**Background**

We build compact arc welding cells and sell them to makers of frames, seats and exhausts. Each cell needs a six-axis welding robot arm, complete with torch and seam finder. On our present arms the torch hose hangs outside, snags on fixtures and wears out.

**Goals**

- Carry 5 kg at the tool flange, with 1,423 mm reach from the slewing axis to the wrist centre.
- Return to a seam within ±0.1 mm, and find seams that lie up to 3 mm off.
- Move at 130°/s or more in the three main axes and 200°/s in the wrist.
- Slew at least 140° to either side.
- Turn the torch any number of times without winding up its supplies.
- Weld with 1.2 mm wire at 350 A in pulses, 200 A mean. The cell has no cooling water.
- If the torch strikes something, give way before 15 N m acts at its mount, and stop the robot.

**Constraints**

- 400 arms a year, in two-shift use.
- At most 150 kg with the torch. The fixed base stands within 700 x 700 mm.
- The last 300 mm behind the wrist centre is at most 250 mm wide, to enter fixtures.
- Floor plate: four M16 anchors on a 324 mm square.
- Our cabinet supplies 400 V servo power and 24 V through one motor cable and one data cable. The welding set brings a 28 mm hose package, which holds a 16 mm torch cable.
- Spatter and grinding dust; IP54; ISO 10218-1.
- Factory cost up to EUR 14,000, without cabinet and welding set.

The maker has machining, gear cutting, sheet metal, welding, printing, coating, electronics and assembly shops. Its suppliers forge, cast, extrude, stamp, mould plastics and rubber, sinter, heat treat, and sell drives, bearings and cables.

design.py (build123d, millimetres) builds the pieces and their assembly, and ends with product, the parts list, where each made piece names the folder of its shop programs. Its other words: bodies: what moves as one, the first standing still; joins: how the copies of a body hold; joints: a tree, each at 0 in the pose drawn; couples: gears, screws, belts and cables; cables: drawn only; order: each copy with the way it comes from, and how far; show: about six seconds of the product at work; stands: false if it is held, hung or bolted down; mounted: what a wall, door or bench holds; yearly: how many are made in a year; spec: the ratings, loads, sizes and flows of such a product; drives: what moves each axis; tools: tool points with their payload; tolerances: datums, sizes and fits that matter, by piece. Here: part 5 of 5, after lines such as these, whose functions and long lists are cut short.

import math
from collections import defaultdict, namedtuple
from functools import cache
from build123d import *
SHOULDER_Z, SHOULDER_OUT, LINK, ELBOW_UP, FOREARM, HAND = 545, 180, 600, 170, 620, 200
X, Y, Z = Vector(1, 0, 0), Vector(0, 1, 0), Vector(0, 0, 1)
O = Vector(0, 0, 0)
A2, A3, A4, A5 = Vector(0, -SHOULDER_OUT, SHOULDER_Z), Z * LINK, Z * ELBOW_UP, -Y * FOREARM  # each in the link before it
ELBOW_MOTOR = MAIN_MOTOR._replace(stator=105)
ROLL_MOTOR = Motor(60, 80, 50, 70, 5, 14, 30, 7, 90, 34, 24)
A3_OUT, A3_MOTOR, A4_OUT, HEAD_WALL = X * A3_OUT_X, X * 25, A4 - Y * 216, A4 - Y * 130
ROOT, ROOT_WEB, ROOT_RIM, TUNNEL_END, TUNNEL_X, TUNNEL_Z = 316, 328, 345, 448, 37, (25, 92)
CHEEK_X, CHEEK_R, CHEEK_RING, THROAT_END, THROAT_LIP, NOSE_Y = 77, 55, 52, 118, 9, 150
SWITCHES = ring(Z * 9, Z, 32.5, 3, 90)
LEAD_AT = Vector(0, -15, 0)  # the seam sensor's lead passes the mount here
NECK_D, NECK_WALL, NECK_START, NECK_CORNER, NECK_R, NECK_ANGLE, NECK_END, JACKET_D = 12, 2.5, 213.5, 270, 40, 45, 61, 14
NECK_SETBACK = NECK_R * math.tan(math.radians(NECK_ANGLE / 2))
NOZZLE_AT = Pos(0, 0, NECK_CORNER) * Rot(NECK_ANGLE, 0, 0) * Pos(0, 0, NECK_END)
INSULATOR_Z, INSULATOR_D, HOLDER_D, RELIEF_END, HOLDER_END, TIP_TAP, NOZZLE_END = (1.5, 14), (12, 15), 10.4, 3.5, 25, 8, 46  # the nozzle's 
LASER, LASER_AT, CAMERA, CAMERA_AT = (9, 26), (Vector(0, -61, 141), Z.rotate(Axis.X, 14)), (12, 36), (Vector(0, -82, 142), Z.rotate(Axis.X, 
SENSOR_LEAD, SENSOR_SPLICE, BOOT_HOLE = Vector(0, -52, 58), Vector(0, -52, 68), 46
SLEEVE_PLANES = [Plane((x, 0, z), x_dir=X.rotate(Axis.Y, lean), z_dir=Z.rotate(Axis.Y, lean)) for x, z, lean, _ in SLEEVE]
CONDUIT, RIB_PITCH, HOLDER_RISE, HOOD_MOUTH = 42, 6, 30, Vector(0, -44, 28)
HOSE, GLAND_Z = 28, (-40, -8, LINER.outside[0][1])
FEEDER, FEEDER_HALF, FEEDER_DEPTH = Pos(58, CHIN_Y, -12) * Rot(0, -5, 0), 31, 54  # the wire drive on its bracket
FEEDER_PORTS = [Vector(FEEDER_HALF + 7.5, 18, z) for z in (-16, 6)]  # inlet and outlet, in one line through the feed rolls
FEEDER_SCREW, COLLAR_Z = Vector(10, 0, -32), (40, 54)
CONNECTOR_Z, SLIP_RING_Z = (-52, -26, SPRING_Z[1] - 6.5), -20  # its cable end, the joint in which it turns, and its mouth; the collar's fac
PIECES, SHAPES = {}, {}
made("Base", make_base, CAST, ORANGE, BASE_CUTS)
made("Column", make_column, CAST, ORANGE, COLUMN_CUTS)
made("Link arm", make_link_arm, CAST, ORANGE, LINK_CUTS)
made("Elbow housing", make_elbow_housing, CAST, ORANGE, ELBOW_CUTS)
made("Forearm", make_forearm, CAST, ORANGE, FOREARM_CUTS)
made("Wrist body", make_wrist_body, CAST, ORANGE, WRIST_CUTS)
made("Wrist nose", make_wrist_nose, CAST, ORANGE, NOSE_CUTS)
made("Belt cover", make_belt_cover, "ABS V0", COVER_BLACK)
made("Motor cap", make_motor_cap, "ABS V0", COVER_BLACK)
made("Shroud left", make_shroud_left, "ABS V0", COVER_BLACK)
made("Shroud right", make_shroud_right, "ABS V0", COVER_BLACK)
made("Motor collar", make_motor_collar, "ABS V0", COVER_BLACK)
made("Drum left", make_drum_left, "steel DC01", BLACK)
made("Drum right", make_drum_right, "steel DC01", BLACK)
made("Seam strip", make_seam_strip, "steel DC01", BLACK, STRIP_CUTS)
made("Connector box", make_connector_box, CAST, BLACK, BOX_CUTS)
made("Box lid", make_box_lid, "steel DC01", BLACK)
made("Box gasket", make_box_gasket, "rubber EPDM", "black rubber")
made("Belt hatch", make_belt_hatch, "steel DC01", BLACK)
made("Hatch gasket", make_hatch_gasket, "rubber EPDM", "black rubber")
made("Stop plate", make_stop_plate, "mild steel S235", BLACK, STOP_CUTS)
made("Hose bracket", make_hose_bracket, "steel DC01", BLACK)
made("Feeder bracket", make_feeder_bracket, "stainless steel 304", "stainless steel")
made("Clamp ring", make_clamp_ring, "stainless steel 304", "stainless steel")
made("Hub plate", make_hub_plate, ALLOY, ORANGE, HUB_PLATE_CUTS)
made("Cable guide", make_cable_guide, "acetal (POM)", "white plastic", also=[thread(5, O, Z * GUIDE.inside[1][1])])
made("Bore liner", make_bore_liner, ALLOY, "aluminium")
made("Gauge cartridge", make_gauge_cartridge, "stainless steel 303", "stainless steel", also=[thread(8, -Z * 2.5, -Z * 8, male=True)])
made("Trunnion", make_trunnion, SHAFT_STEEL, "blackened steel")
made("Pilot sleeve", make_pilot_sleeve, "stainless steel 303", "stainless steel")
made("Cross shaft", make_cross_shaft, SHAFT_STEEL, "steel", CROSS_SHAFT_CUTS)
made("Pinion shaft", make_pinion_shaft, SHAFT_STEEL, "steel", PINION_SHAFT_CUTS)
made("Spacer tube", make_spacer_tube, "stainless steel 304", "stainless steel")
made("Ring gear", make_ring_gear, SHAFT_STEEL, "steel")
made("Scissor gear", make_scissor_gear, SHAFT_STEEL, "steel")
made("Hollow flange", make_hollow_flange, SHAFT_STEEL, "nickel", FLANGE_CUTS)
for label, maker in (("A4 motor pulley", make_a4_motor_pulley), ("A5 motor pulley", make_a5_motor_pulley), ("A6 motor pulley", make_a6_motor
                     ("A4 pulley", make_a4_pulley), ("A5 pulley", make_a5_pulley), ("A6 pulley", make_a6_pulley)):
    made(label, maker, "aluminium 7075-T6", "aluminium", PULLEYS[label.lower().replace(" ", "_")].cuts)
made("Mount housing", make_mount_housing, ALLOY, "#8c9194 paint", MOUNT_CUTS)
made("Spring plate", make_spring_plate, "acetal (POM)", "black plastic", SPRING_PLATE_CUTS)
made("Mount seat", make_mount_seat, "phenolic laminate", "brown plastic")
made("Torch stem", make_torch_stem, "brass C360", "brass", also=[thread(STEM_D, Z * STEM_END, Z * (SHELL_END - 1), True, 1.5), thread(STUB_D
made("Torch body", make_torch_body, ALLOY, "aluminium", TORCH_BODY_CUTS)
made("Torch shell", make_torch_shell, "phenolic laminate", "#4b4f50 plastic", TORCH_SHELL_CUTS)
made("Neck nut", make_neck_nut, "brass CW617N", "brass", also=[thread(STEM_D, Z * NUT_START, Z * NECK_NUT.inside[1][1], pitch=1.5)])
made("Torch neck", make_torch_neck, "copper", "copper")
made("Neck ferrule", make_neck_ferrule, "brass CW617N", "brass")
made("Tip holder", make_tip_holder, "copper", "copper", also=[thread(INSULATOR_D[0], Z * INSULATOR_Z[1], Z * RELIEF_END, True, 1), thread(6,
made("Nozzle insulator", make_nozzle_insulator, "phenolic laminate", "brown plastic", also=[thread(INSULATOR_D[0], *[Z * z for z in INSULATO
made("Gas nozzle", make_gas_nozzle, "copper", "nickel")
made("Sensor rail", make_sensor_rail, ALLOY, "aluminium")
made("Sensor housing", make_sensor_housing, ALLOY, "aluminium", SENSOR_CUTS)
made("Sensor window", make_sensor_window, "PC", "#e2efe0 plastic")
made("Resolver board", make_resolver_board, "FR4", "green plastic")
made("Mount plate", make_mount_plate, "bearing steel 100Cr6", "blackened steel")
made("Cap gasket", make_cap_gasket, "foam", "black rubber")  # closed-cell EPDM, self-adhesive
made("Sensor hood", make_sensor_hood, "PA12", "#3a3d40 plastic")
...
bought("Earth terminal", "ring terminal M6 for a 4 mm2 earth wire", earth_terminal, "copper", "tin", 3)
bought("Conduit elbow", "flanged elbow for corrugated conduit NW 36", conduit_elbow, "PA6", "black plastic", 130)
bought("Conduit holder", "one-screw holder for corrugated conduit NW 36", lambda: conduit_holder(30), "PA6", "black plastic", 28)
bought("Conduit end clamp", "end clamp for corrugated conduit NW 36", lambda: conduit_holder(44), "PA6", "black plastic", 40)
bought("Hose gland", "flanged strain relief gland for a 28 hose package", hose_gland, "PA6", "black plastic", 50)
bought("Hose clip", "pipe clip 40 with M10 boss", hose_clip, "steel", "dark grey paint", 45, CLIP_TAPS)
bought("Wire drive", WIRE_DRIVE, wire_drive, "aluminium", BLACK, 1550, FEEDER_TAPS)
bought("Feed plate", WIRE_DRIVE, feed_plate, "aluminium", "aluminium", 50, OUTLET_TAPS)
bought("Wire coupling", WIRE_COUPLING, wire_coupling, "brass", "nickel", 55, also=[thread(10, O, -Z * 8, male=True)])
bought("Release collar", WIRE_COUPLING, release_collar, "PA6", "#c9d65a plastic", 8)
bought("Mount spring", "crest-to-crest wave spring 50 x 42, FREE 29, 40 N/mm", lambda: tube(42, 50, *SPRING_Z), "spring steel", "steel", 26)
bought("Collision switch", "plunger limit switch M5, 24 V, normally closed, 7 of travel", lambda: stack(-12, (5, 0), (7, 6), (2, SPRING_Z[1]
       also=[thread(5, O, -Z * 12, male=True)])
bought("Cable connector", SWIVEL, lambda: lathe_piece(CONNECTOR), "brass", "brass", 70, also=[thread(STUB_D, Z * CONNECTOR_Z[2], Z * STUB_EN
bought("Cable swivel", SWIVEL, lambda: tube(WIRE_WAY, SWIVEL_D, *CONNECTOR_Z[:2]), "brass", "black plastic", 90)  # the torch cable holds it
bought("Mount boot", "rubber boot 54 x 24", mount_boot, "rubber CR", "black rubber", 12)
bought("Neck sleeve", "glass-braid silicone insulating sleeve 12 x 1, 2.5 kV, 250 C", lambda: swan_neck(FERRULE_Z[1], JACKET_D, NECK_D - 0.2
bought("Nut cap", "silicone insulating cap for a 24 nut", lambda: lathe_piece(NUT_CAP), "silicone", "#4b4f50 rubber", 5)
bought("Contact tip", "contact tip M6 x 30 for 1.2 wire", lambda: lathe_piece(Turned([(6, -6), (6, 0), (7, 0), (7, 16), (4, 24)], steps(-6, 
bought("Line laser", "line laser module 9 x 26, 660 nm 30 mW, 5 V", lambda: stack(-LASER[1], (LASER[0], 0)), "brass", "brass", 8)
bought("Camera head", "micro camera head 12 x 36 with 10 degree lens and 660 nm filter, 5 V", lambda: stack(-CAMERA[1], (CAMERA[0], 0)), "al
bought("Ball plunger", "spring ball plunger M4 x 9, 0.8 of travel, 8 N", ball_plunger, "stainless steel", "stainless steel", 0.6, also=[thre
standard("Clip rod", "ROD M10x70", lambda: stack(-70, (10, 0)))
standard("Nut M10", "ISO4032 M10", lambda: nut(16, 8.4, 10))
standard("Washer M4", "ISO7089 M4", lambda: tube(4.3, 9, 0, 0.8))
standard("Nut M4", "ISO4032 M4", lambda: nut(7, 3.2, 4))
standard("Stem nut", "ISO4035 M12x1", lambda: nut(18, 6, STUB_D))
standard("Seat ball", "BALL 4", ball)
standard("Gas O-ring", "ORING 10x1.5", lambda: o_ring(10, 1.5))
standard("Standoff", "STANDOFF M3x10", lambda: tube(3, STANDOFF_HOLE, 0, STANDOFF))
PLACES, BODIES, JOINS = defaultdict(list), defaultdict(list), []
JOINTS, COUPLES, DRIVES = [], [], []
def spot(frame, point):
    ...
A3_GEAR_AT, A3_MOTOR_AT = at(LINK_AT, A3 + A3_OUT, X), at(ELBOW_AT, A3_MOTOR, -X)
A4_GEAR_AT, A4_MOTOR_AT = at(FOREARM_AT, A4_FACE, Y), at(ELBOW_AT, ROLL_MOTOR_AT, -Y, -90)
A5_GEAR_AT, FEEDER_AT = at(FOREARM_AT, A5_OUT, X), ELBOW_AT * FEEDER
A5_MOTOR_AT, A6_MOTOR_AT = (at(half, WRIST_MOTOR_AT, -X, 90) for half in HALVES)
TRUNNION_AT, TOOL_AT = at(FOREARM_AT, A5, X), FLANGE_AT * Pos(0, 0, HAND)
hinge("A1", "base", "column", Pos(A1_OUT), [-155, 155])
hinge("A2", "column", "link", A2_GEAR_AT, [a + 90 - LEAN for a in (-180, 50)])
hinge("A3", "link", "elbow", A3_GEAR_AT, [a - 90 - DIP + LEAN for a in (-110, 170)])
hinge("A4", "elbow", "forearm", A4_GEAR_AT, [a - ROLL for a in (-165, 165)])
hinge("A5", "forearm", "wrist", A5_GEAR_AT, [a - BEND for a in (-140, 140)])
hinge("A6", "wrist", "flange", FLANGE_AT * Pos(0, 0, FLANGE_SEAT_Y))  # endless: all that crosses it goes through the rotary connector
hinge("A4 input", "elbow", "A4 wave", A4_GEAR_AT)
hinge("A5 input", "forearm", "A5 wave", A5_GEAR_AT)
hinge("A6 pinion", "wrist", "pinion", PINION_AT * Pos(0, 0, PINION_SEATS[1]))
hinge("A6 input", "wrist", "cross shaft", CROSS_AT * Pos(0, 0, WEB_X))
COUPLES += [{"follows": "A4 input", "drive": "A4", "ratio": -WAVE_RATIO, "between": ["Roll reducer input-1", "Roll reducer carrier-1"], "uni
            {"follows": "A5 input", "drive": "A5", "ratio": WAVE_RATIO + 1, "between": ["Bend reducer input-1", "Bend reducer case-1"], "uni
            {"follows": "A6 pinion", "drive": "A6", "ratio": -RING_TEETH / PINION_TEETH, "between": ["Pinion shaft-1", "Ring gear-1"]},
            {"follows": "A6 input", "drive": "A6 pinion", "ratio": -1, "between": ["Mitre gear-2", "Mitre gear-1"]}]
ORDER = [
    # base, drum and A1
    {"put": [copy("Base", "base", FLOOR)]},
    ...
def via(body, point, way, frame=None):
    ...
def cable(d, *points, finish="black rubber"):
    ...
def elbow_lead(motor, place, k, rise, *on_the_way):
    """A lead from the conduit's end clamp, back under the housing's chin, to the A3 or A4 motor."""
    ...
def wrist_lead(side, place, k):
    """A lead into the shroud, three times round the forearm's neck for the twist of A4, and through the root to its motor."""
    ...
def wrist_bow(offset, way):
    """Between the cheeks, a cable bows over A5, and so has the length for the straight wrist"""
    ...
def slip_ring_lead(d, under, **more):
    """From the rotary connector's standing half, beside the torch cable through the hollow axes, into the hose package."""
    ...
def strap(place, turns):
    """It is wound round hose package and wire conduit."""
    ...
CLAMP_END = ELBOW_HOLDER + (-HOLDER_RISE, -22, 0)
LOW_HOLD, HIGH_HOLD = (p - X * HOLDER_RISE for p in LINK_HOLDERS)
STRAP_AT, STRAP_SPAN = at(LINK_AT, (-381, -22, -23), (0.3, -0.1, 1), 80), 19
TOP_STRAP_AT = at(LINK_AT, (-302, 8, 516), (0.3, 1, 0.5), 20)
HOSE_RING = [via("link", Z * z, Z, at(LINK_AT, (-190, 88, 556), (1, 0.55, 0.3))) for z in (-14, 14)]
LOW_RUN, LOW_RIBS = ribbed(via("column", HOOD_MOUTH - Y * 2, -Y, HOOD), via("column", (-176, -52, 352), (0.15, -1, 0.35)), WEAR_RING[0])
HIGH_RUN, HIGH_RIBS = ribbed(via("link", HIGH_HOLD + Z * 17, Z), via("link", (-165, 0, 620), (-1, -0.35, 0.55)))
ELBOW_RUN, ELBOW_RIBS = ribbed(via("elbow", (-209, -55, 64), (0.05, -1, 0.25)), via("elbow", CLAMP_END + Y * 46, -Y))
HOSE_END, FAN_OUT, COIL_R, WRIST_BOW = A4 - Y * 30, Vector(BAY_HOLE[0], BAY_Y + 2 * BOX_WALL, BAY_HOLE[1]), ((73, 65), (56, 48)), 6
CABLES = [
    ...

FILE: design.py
    cable(CONDUIT, via("link", HIGH_HOLD - Z * 15, Z), *HIGH_RUN, *ELBOW_RUN, via("elbow", CLAMP_END + Y * 6, -Y), finish="black corrugated plastic"),
    LOW_RIBS, HIGH_RIBS, ELBOW_RIBS,
    *[elbow_lead(ELBOW_MOTOR, A3_MOTOR_AT, k, 27, via("elbow", (116 + 10 * k, -140 - 7 * k, 48), (1, 1, 0.4))) for k in (0, 1)],
    *[elbow_lead(ROLL_MOTOR, A4_MOTOR_AT, k, 36, via("elbow", (140, -136 - 7 * k, 72), (1, 0.7, 0.8)), via("elbow", (154 + 8 * k, -92, 126 - 10 * k), (-0.2, 1, 1))) for k in (0, 1)],
    *[wrist_lead(side, place, k) for side, place in enumerate((A5_MOTOR_AT, A6_MOTOR_AT)) for k in (0, 1)],
    # the hose package: from the floor past the link arm to the back of A4
    cable(HOSE, via("base", (-560, -120, 14), (1, -0.4, 0)), via("base", (-444, -170, 120), (0.2, 0, 1)), via("link", O, Z, STRAP_AT),
          via("link", (-346, -33, 72), (0.45, 0, 1)), via("link", (-233, -42, 290), (0.1, 0, 1)), via("link", (-286, -42, 466), (-0.55, 0.1, 1)),
          via("link", O, Z, TOP_STRAP_AT), *HOSE_RING, via("elbow", (-80, 125, -76), (1, 0.3, 0.2)),
          via("elbow", (85, 125, 0), (0.4, -0.2, 1)), via("elbow", (52, 62, 138), (-1, -1, 1)), via("elbow", HOSE_END, -Y), via("elbow", HEAD_WALL, -Y)),
    # the wire conduit: through the red sleeve to the wire drive, and on to the torch cable
    cable(10, via("base", (-580, -150, 5), (1, -0.2, 0)), via("base", (-464, -164, 120), (0.2, 0, 1)), via("link", X * STRAP_SPAN, Z, STRAP_AT),
          via("link", (-356, 0, 56), (0.3, 0, 1)), *[via("link", on.origin, on.z_dir) for on in SLEEVE_PLANES[::-1]],
          via("link", (-276, 62, 520), (0.6, 1, 0.4)), via("link", (-205, 112, 545), (1, 0.6, 0.3)),
          via("elbow", (-70, 150, -76), (1, 0.2, 0.1)), via("elbow", (130, 150, -50), (1, -0.3, 0)), via("elbow", (228, 20, -84), (0, -1, -0.25)),
          via("elbow", (150, -156, -96), (-0.62, -0.78, 0.05)), via("elbow", FEEDER_PORTS[0], Z, FEEDER_AT)),
    cable(8, via("elbow", FEEDER_PORTS[1] + Z * COLLAR_Z[1], Z, FEEDER_AT), via("elbow", (176, -168, 134), (0.75, 0.6, 0.3)), via("elbow", (226, -30, 170), (-0.2, 1, 0)), via("elbow", (110, 74, 170), -X), via("elbow", HOSE_END, -Y)),
    # the wire drive's two-core lead
    cable(6, via("elbow", (10, FEEDER_DEPTH, -22), Y, FEEDER_AT), via("elbow", (134, -98, 44), (0.2, 1, 1)), via("elbow", (135, 0, 84), (0, 1, 0.2)), via("elbow", (101, 58, 135), (-1, 0, 1)), via("elbow", HOSE_END + X * 7, -Y)),
    strap(STRAP_AT, 5), strap(TOP_STRAP_AT, 1), cable(HOSE + 18, *HOSE_RING, finish="black plastic"),  # the hose package's straps and wear ring
    # the torch cable, from the hose package's gland through the hollow axes
    cable(16, via("elbow", HEAD_WALL, -Y), via("elbow", A4 - Y * ROOT, -Y), via("forearm", -Y * (TUNNEL_END + 20), -Y), wrist_bow(O, -Y),
          via("wrist", -Y * THROAT_END, -Y), via("wrist", -Y * (HAND + CONNECTOR_Z[0]), -Y)),
    # its liner takes the wire on to the contact tip; the gas flows round the liner, and the current through connector, stem, neck and tip holder
    cable(4, via("flange", Z * CONNECTOR_Z[0], Z), via("flange", Z * (NECK_CORNER - NECK_SETBACK), Z),
          *[via("flange", Z * z, Z, TOOL_AT * NOZZLE_AT) for z in (NECK_SETBACK - NECK_END, HOLDER_END - 6)], finish="steel"),
    cable(1.2, *[via("flange", Z * z, Z, TOOL_AT * NOZZLE_AT) for z in (HOLDER_END - 6, NOZZLE_END + 15)], finish="copper"),
    *[cable(1.5, via("flange", a - Z * 12, -Z), via("flange", (a + b) - Z * 30, b - a), via("flange", b - Z * 12, Z)) for a, b in zip(SWITCHES, SWITCHES[1:])],
    *[cable(1.5, via("flange", p - Z * 12, -Z), via("flange", (p.X, p.Y, SLIP_RING_Z), -Z)) for p in SWITCHES[::2]],
    *[cable(1.2, via("flange", p - way * length + side, -way), via("flange", SENSOR_SPLICE + side, -Z), finish=f"{colour} rubber")
      for (_, length), (p, way) in ((LASER, LASER_AT), (CAMERA, CAMERA_AT)) for side, colour in ((X, "red"), (-X, "black"))],
    cable(4, via("flange", SENSOR_SPLICE, -Z), via("flange", SENSOR_LEAD, -Z), *[via("flange", (0, y, BOOT_HOLE), Y) for y in (SENSOR_LEAD.Y + 12, LEAD_AT.Y - 12)],
          via("flange", LEAD_AT + Z * (BOOT_HOLE - 12), -Z), via("flange", LEAD_AT + Z * SLIP_RING_Z, -Z), finish="grey rubber"),
    *[slip_ring_lead(1.5, p) for p in SWITCHES[::2]], slip_ring_lead(4, LEAD_AT, finish="grey rubber"),
]


def move(angles, seconds, **more):
    return {"move": {f"A{k}": angle for k, angle in enumerate(angles, 1)}, "seconds": seconds, **more}


def copies(name):
    shape = SHAPES[name]()
    return [place * shape for place in PLACES[name]]


if __name__ == "__main__":
    assembly = Compound(children=[
        *copies("Base"),  # Base
        *copies("Taper plug"),  # Taper plug
        *copies("Harness grommet"),  # Harness grommet
        *copies("Main reducer case"),  # Main reducer case
        *copies("Main reducer carrier"),  # Main reducer carrier
        *copies("Main reducer seal"),  # Main reducer seal
        *copies("Main reducer bearing"),  # Main reducer bearing
        *copies("Diamond pin 8"),  # Diamond pin 8
        *copies("O-ring 150"),  # O-ring 150
        *copies("Cap screw M8x35"),  # Cap screw M8x35
        *copies("O-ring 114"),  # O-ring 114
        *copies("Drum left"),  # Drum left
        *copies("Seam strip"),  # Seam strip
        *copies("Drum right"),  # Drum right
        *copies("Cable guide"),  # Cable guide
        *copies("Button screw M5x12"),  # Button screw M5x12
        *copies("Button screw M5x8"),  # Button screw M5x8
        *copies("Column"),  # Column
        *copies("Hub plate"),  # Hub plate
        *copies("Cap screw M8x25"),  # Cap screw M8x25
        *copies("Harness clamp"),  # Harness clamp
        *copies("Cap screw M6x50"),  # Cap screw M6x50
        *copies("Hub washer"),  # Hub washer
        *copies("Cap screw M10x35"),  # Cap screw M10x35
        *copies("Oil plug"),  # Oil plug
        *copies("Gauge cartridge"),  # Gauge cartridge
        *copies("Feeler sleeve"),  # Feeler sleeve
        *copies("Feeler pin"),  # Feeler pin
        *copies("Bright screw M8x10"),  # Bright screw M8x10
        *copies("Black screw M6x8"),  # Black screw M6x8
        *copies("Set screw M10x10"),  # Set screw M10x10
        *copies("Column grommet"),  # Column grommet
        *copies("Hood grommet"),  # Hood grommet
        *copies("Conduit elbow"),  # Conduit elbow
        *copies("Cap screw M5x12"),  # Cap screw M5x12
        *copies("Main motor stator"),  # Main motor stator
        *copies("Main motor rotor"),  # Main motor rotor
        *copies("Main motor brake"),  # Main motor brake
        *copies("Main motor resolver"),  # Main motor resolver
        *copies("Main reducer short input"),  # Main reducer short input
        *copies("Cap screw M6x25"),  # Cap screw M6x25
        *copies("O-ring 95"),  # O-ring 95
        *copies("Motor plug"),  # Motor plug
        *copies("Main reducer input"),  # Main reducer input
        *copies("Cap screw M6x40"),  # Cap screw M6x40
        *copies("Link arm"),  # Link arm
        *copies("O-ring 38"),  # O-ring 38
        *copies("A2 buffer plate"),  # A2 buffer plate
        *copies("A2 buffer pad"),  # A2 buffer pad
        *copies("Painted screw M5x12"),  # Painted screw M5x12
        *copies("Washer M10"),  # Washer M10
        *copies("Painted screw M10x40"),  # Painted screw M10x40
        *copies("Black screw M8x10"),  # Black screw M8x10
        *copies("A3 buffer"),  # A3 buffer
        *copies("Stop pin"),  # Stop pin
        *copies("Elbow housing"),  # Elbow housing
        *copies("Elbow reducer case"),  # Elbow reducer case
        *copies("Elbow reducer carrier"),  # Elbow reducer carrier
        *copies("Elbow reducer seal"),  # Elbow reducer seal
        *copies("Elbow reducer bearing"),  # Elbow reducer bearing
        *copies("Diamond pin 6"),  # Diamond pin 6
        *copies("O-ring 108"),  # O-ring 108
        *copies("Cap screw M6x30"),  # Cap screw M6x30
        *copies("O-ring 78"),  # O-ring 78
        *copies("Motor collar"),  # Motor collar
        *copies("Button screw M4x10"),  # Button screw M4x10
        *copies("Elbow motor stator"),  # Elbow motor stator
        *copies("Elbow motor rotor"),  # Elbow motor rotor
        *copies("Elbow motor brake"),  # Elbow motor brake
        *copies("Elbow motor resolver"),  # Elbow motor resolver
        *copies("Elbow reducer input"),  # Elbow reducer input
        *copies("Roll reducer case"),  # Roll reducer case
        *copies("Roll reducer carrier"),  # Roll reducer carrier
        *copies("Roll reducer seal"),  # Roll reducer seal
        *copies("Roll reducer bearing"),  # Roll reducer bearing
        *copies("Roll reducer input"),  # Roll reducer input
        *copies("A4 pulley"),  # A4 pulley
        *copies("Cap screw M3x20"),  # Cap screw M3x20
        *copies("A4 belt"),  # A4 belt
        *copies("Roll motor stator"),  # Roll motor stator
        *copies("Roll motor rotor"),  # Roll motor rotor
        *copies("Roll motor brake"),  # Roll motor brake
        *copies("Roll motor resolver"),  # Roll motor resolver
        *copies("A4 motor pulley"),  # A4 motor pulley
        *copies("Set screw M4x8"),  # Set screw M4x8
        *copies("Angled plug"),  # Angled plug
        *copies("Washer M4"),  # Washer M4
        *copies("Cap screw M4x16"),  # Cap screw M4x16
        *copies("Hatch gasket"),  # Hatch gasket
        *copies("Belt hatch"),  # Belt hatch
        *copies("Button screw M4x12"),  # Button screw M4x12
        *copies("Bore liner"),  # Bore liner
        *copies("Hose gland"),  # Hose gland
        *copies("Washer M8"),  # Washer M8
        *copies("Painted screw M8x35"),  # Painted screw M8x35
        *copies("Forearm"),  # Forearm
        *copies("Shroud seal"),  # Shroud seal
        *copies("Liner seal"),  # Liner seal
        *copies("Cap screw M8x30"),  # Cap screw M8x30
        *copies("Blanking plug"),  # Blanking plug
        *copies("Tunnel cap"),  # Tunnel cap
        *copies("Set screw M6x8"),  # Set screw M6x8
        *copies("Vent"),  # Vent
        *copies("Bright screw M5x10"),  # Bright screw M5x10
        *copies("Black screw M10x12"),  # Black screw M10x12
        *copies("Wrist body"),  # Wrist body
        *copies("Bend reducer case"),  # Bend reducer case
        *copies("Bend reducer carrier"),  # Bend reducer carrier
        *copies("Bend reducer seal"),  # Bend reducer seal
        *copies("Bend reducer bearing"),  # Bend reducer bearing
        *copies("Bend reducer input"),  # Bend reducer input
        *copies("Cap screw M4x14"),  # Cap screw M4x14
        *copies("Mitre gear"),  # Mitre gear
        *copies("Pinion shaft"),  # Pinion shaft
        *copies("Pinion bearing inner"),  # Pinion bearing inner
        *copies("Pinion bearing outer"),  # Pinion bearing outer
        *copies("Spacer tube"),  # Spacer tube
        *copies("Mitre bearing inner"),  # Mitre bearing inner
        *copies("Mitre bearing outer"),  # Mitre bearing outer
        *copies("Shim"),  # Shim
        *copies("Parallel key"),  # Parallel key
        *copies("Button screw M4x8"),  # Button screw M4x8
        *copies("End washer"),  # End washer
        *copies("Cheek bearing inner"),  # Cheek bearing inner
        *copies("Cheek bearing outer"),  # Cheek bearing outer
        *copies("Wrist seal"),  # Wrist seal
        *copies("Dowel 3x10"),  # Dowel 3x10
        *copies("Diamond pin 3"),  # Diamond pin 3
        *copies("Wrist nose"),  # Wrist nose
        *copies("Flange bearing inner"),  # Flange bearing inner
        *copies("Flange bearing outer"),  # Flange bearing outer
        *copies("Clamp ring"),  # Clamp ring
        *copies("Cap screw M3x8"),  # Cap screw M3x8
        *copies("Hollow flange"),  # Hollow flange
        *copies("Ring gear"),  # Ring gear
        *copies("Scissor spring"),  # Scissor spring
        *copies("Scissor gear"),  # Scissor gear
        *copies("Dowel 3x8"),  # Dowel 3x8
        *copies("Circlip"),  # Circlip
        *copies("Cap screw M4x35"),  # Cap screw M4x35
        *copies("Countersunk screw M4x30"),  # Countersunk screw M4x30
        *copies("Countersunk screw M4x12"),  # Countersunk screw M4x12
        *copies("Set screw M4x4"),  # Set screw M4x4
        *copies("Pilot sleeve"),  # Pilot sleeve
        *copies("Trunnion"),  # Trunnion
        *copies("Cross bearing inner"),  # Cross bearing inner
        *copies("Cross bearing outer"),  # Cross bearing outer
        *copies("Cross shaft"),  # Cross shaft
        *copies("Dowel 4x8"),  # Dowel 4x8
        *copies("Cap screw M5x16"),  # Cap screw M5x16
        *copies("A5 pulley"),  # A5 pulley
        *copies("Cap screw M4x45"),  # Cap screw M4x45
        *copies("A6 pulley"),  # A6 pulley
        *copies("Wrist motor stator"),  # Wrist motor stator
        *copies("Wrist motor rotor"),  # Wrist motor rotor
        *copies("Wrist motor brake"),  # Wrist motor brake
        *copies("Wrist motor resolver"),  # Wrist motor resolver
        *copies("A5 motor pulley"),  # A5 motor pulley
        *copies("A6 motor pulley"),  # A6 motor pulley
        *copies("Set screw M3x4"),  # Set screw M3x4
        *copies("A5 belt"),  # A5 belt
        *copies("A6 belt"),  # A6 belt
        *copies("Cap gasket"),  # Cap gasket
        *copies("Motor cap"),  # Motor cap
        *copies("Button screw M4x40"),  # Button screw M4x40
        *copies("Belt cover"),  # Belt cover
        *copies("Button screw M4x25"),  # Button screw M4x25
        *copies("Lead grommet"),  # Lead grommet
        *copies("Shroud right"),  # Shroud right
        *copies("Shroud left"),  # Shroud left
        *copies("Cap screw M4x12"),  # Cap screw M4x12
        *copies("Nut M4"),  # Nut M4
        *copies("Shroud grommet"),  # Shroud grommet
        *copies("Stop plate"),  # Stop plate
        *copies("A1 buffer plate"),  # A1 buffer plate
        *copies("A1 buffer pad"),  # A1 buffer pad
        *copies("Cap screw M10x45"),  # Cap screw M10x45
        *copies("Dowel 16x40"),  # Dowel 16x40
        *copies("Connector box"),  # Connector box
        *copies("Cap screw M6x16"),  # Cap screw M6x16
        *copies("Earth terminal"),  # Earth terminal
        *copies("Bright screw M6x16"),  # Bright screw M6x16
        *copies("Motor inlet"),  # Motor inlet
        *copies("Motor inlet hood"),  # Motor inlet hood
        *copies("Data socket"),  # Data socket
        *copies("Socket nut"),  # Socket nut
        *copies("Box gasket"),  # Box gasket
        *copies("Box lid"),  # Box lid
        *copies("Standoff"),  # Standoff
        *copies("Resolver board"),  # Resolver board
        *copies("Button screw M3x8"),  # Button screw M3x8
        *copies("Conduit holder"),  # Conduit holder
        *copies("Cap screw M6x12"),  # Cap screw M6x12
        *copies("Conduit end clamp"),  # Conduit end clamp
        *copies("Hose bracket"),  # Hose bracket
        *copies("Bright screw M10x20"),  # Bright screw M10x20
        *copies("Clip rod"),  # Clip rod
        *copies("Nut M10"),  # Nut M10
        *copies("Hose clip"),  # Hose clip
        *copies("Hose sleeve"),  # Hose sleeve
        *copies("Feeder bracket"),  # Feeder bracket
        *copies("Bright screw M5x16"),  # Bright screw M5x16
        *copies("Wire drive"),  # Wire drive
        *copies("Feed plate"),  # Feed plate
        *copies("Cap screw M4x25"),  # Cap screw M4x25
        *copies("Wire coupling"),  # Wire coupling
        *copies("Release collar"),  # Release collar
        *copies("Diamond pin 4"),  # Diamond pin 4
        *copies("Mount housing"),  # Mount housing
        *copies("Spring plate"),  # Spring plate
        *copies("Collision switch"),  # Collision switch
        *copies("Mount spring"),  # Mount spring
        *copies("Mount seat"),  # Mount seat
        *copies("Seat ball"),  # Seat ball
        *copies("Torch stem"),  # Torch stem
        *copies("Stem nut"),  # Stem nut
        *copies("Dowel 3x5"),  # Dowel 3x5
        *copies("Mount plate"),  # Mount plate
        *copies("Countersunk screw M3x20"),  # Countersunk screw M3x20
        *copies("Cable connector"),  # Cable connector
        *copies("Cable swivel"),  # Cable swivel
        *copies("Bright screw M4x45"),  # Bright screw M4x45
        *copies("Mount boot"),  # Mount boot
        *copies("Torch shell"),  # Torch shell
        *copies("Torch body"),  # Torch body
        *copies("Set screw M6x12"),  # Set screw M6x12
        *copies("Sensor housing"),  # Sensor housing

        *copies("Sensor rail"),  # Sensor rail
        *copies("Cap screw M4x20"),  # Cap screw M4x20
        *copies("Line laser"),  # Line laser
        *copies("Camera head"),  # Camera head
        *copies("Sensor hood"),  # Sensor hood
        *copies("Cap screw M4x40"),  # Cap screw M4x40
        *copies("Ball plunger"),  # Ball plunger
        *copies("Sensor window"),  # Sensor window
        *copies("Torch neck"),  # Torch neck
        *copies("Neck nut"),  # Neck nut
        *copies("Neck ferrule"),  # Neck ferrule
        *copies("Tip holder"),  # Tip holder
        *copies("Neck sleeve"),  # Neck sleeve
        *copies("Gas O-ring"),  # Gas O-ring
        *copies("Nut cap"),  # Nut cap
        *copies("Contact tip"),  # Contact tip
        *copies("Gas nozzle"),  # Gas nozzle
        *copies("Nozzle insulator"),  # Nozzle insulator
    ])

SEAM = [(16.1, 2.7, -2.2, 20.6, 3, 27.8), (8.2, 0.7, -0.6, 11, 0.9, 14.6), (0, 0, 0, 0, 0, 0), (-8.2, 0.7, -0.6, -11.2, 0.4, -14.8), (-16.1, 2.7, -2.2, -21.3, 2, -28.4)]

product = {
    "name": "Hollow-wrist arc welding robot",
    "yearly": 400,
    "pieces": PIECES,
    "bodies": BODIES,
    "joins": JOINS,
    "joints": JOINTS,
    "couples": COUPLES,
    "drives": DRIVES,
    "tools": [{"on": "Hollow flange-1", "at": spot(TOOL_AT, O), "payload_kg": 5}],
    "cables": CABLES,
    "order": ORDER,
    "show": [move((68, 8, -24, 50, 25, -90), 1), move(SEAM[0], 0.9), *[move(pose, 0.5, steady=True) for pose in SEAM[1:]],
             move((-90, -8, -35, -90, -70, 170), 1.2), move((0, 0, 0, 0, 0, 0), 1.2)],
    "tolerances": {"together": [["Stop plate", "Base"]]},
    "stands": False,
    "mounted": ["Base-1"],
    "spec": {"grams": 127800 + 5000, "ip": 54,  # the robot, and an estimate for torch, wire drive and hose bracket
             "flows": [{"of": "argon", "bar": 0.1, "in": spot(TOOL_AT, Z * 14), "out": spot(TOOL_AT * NOZZLE_AT, (4.8, 0, 44)), "bore": 1}]},
}
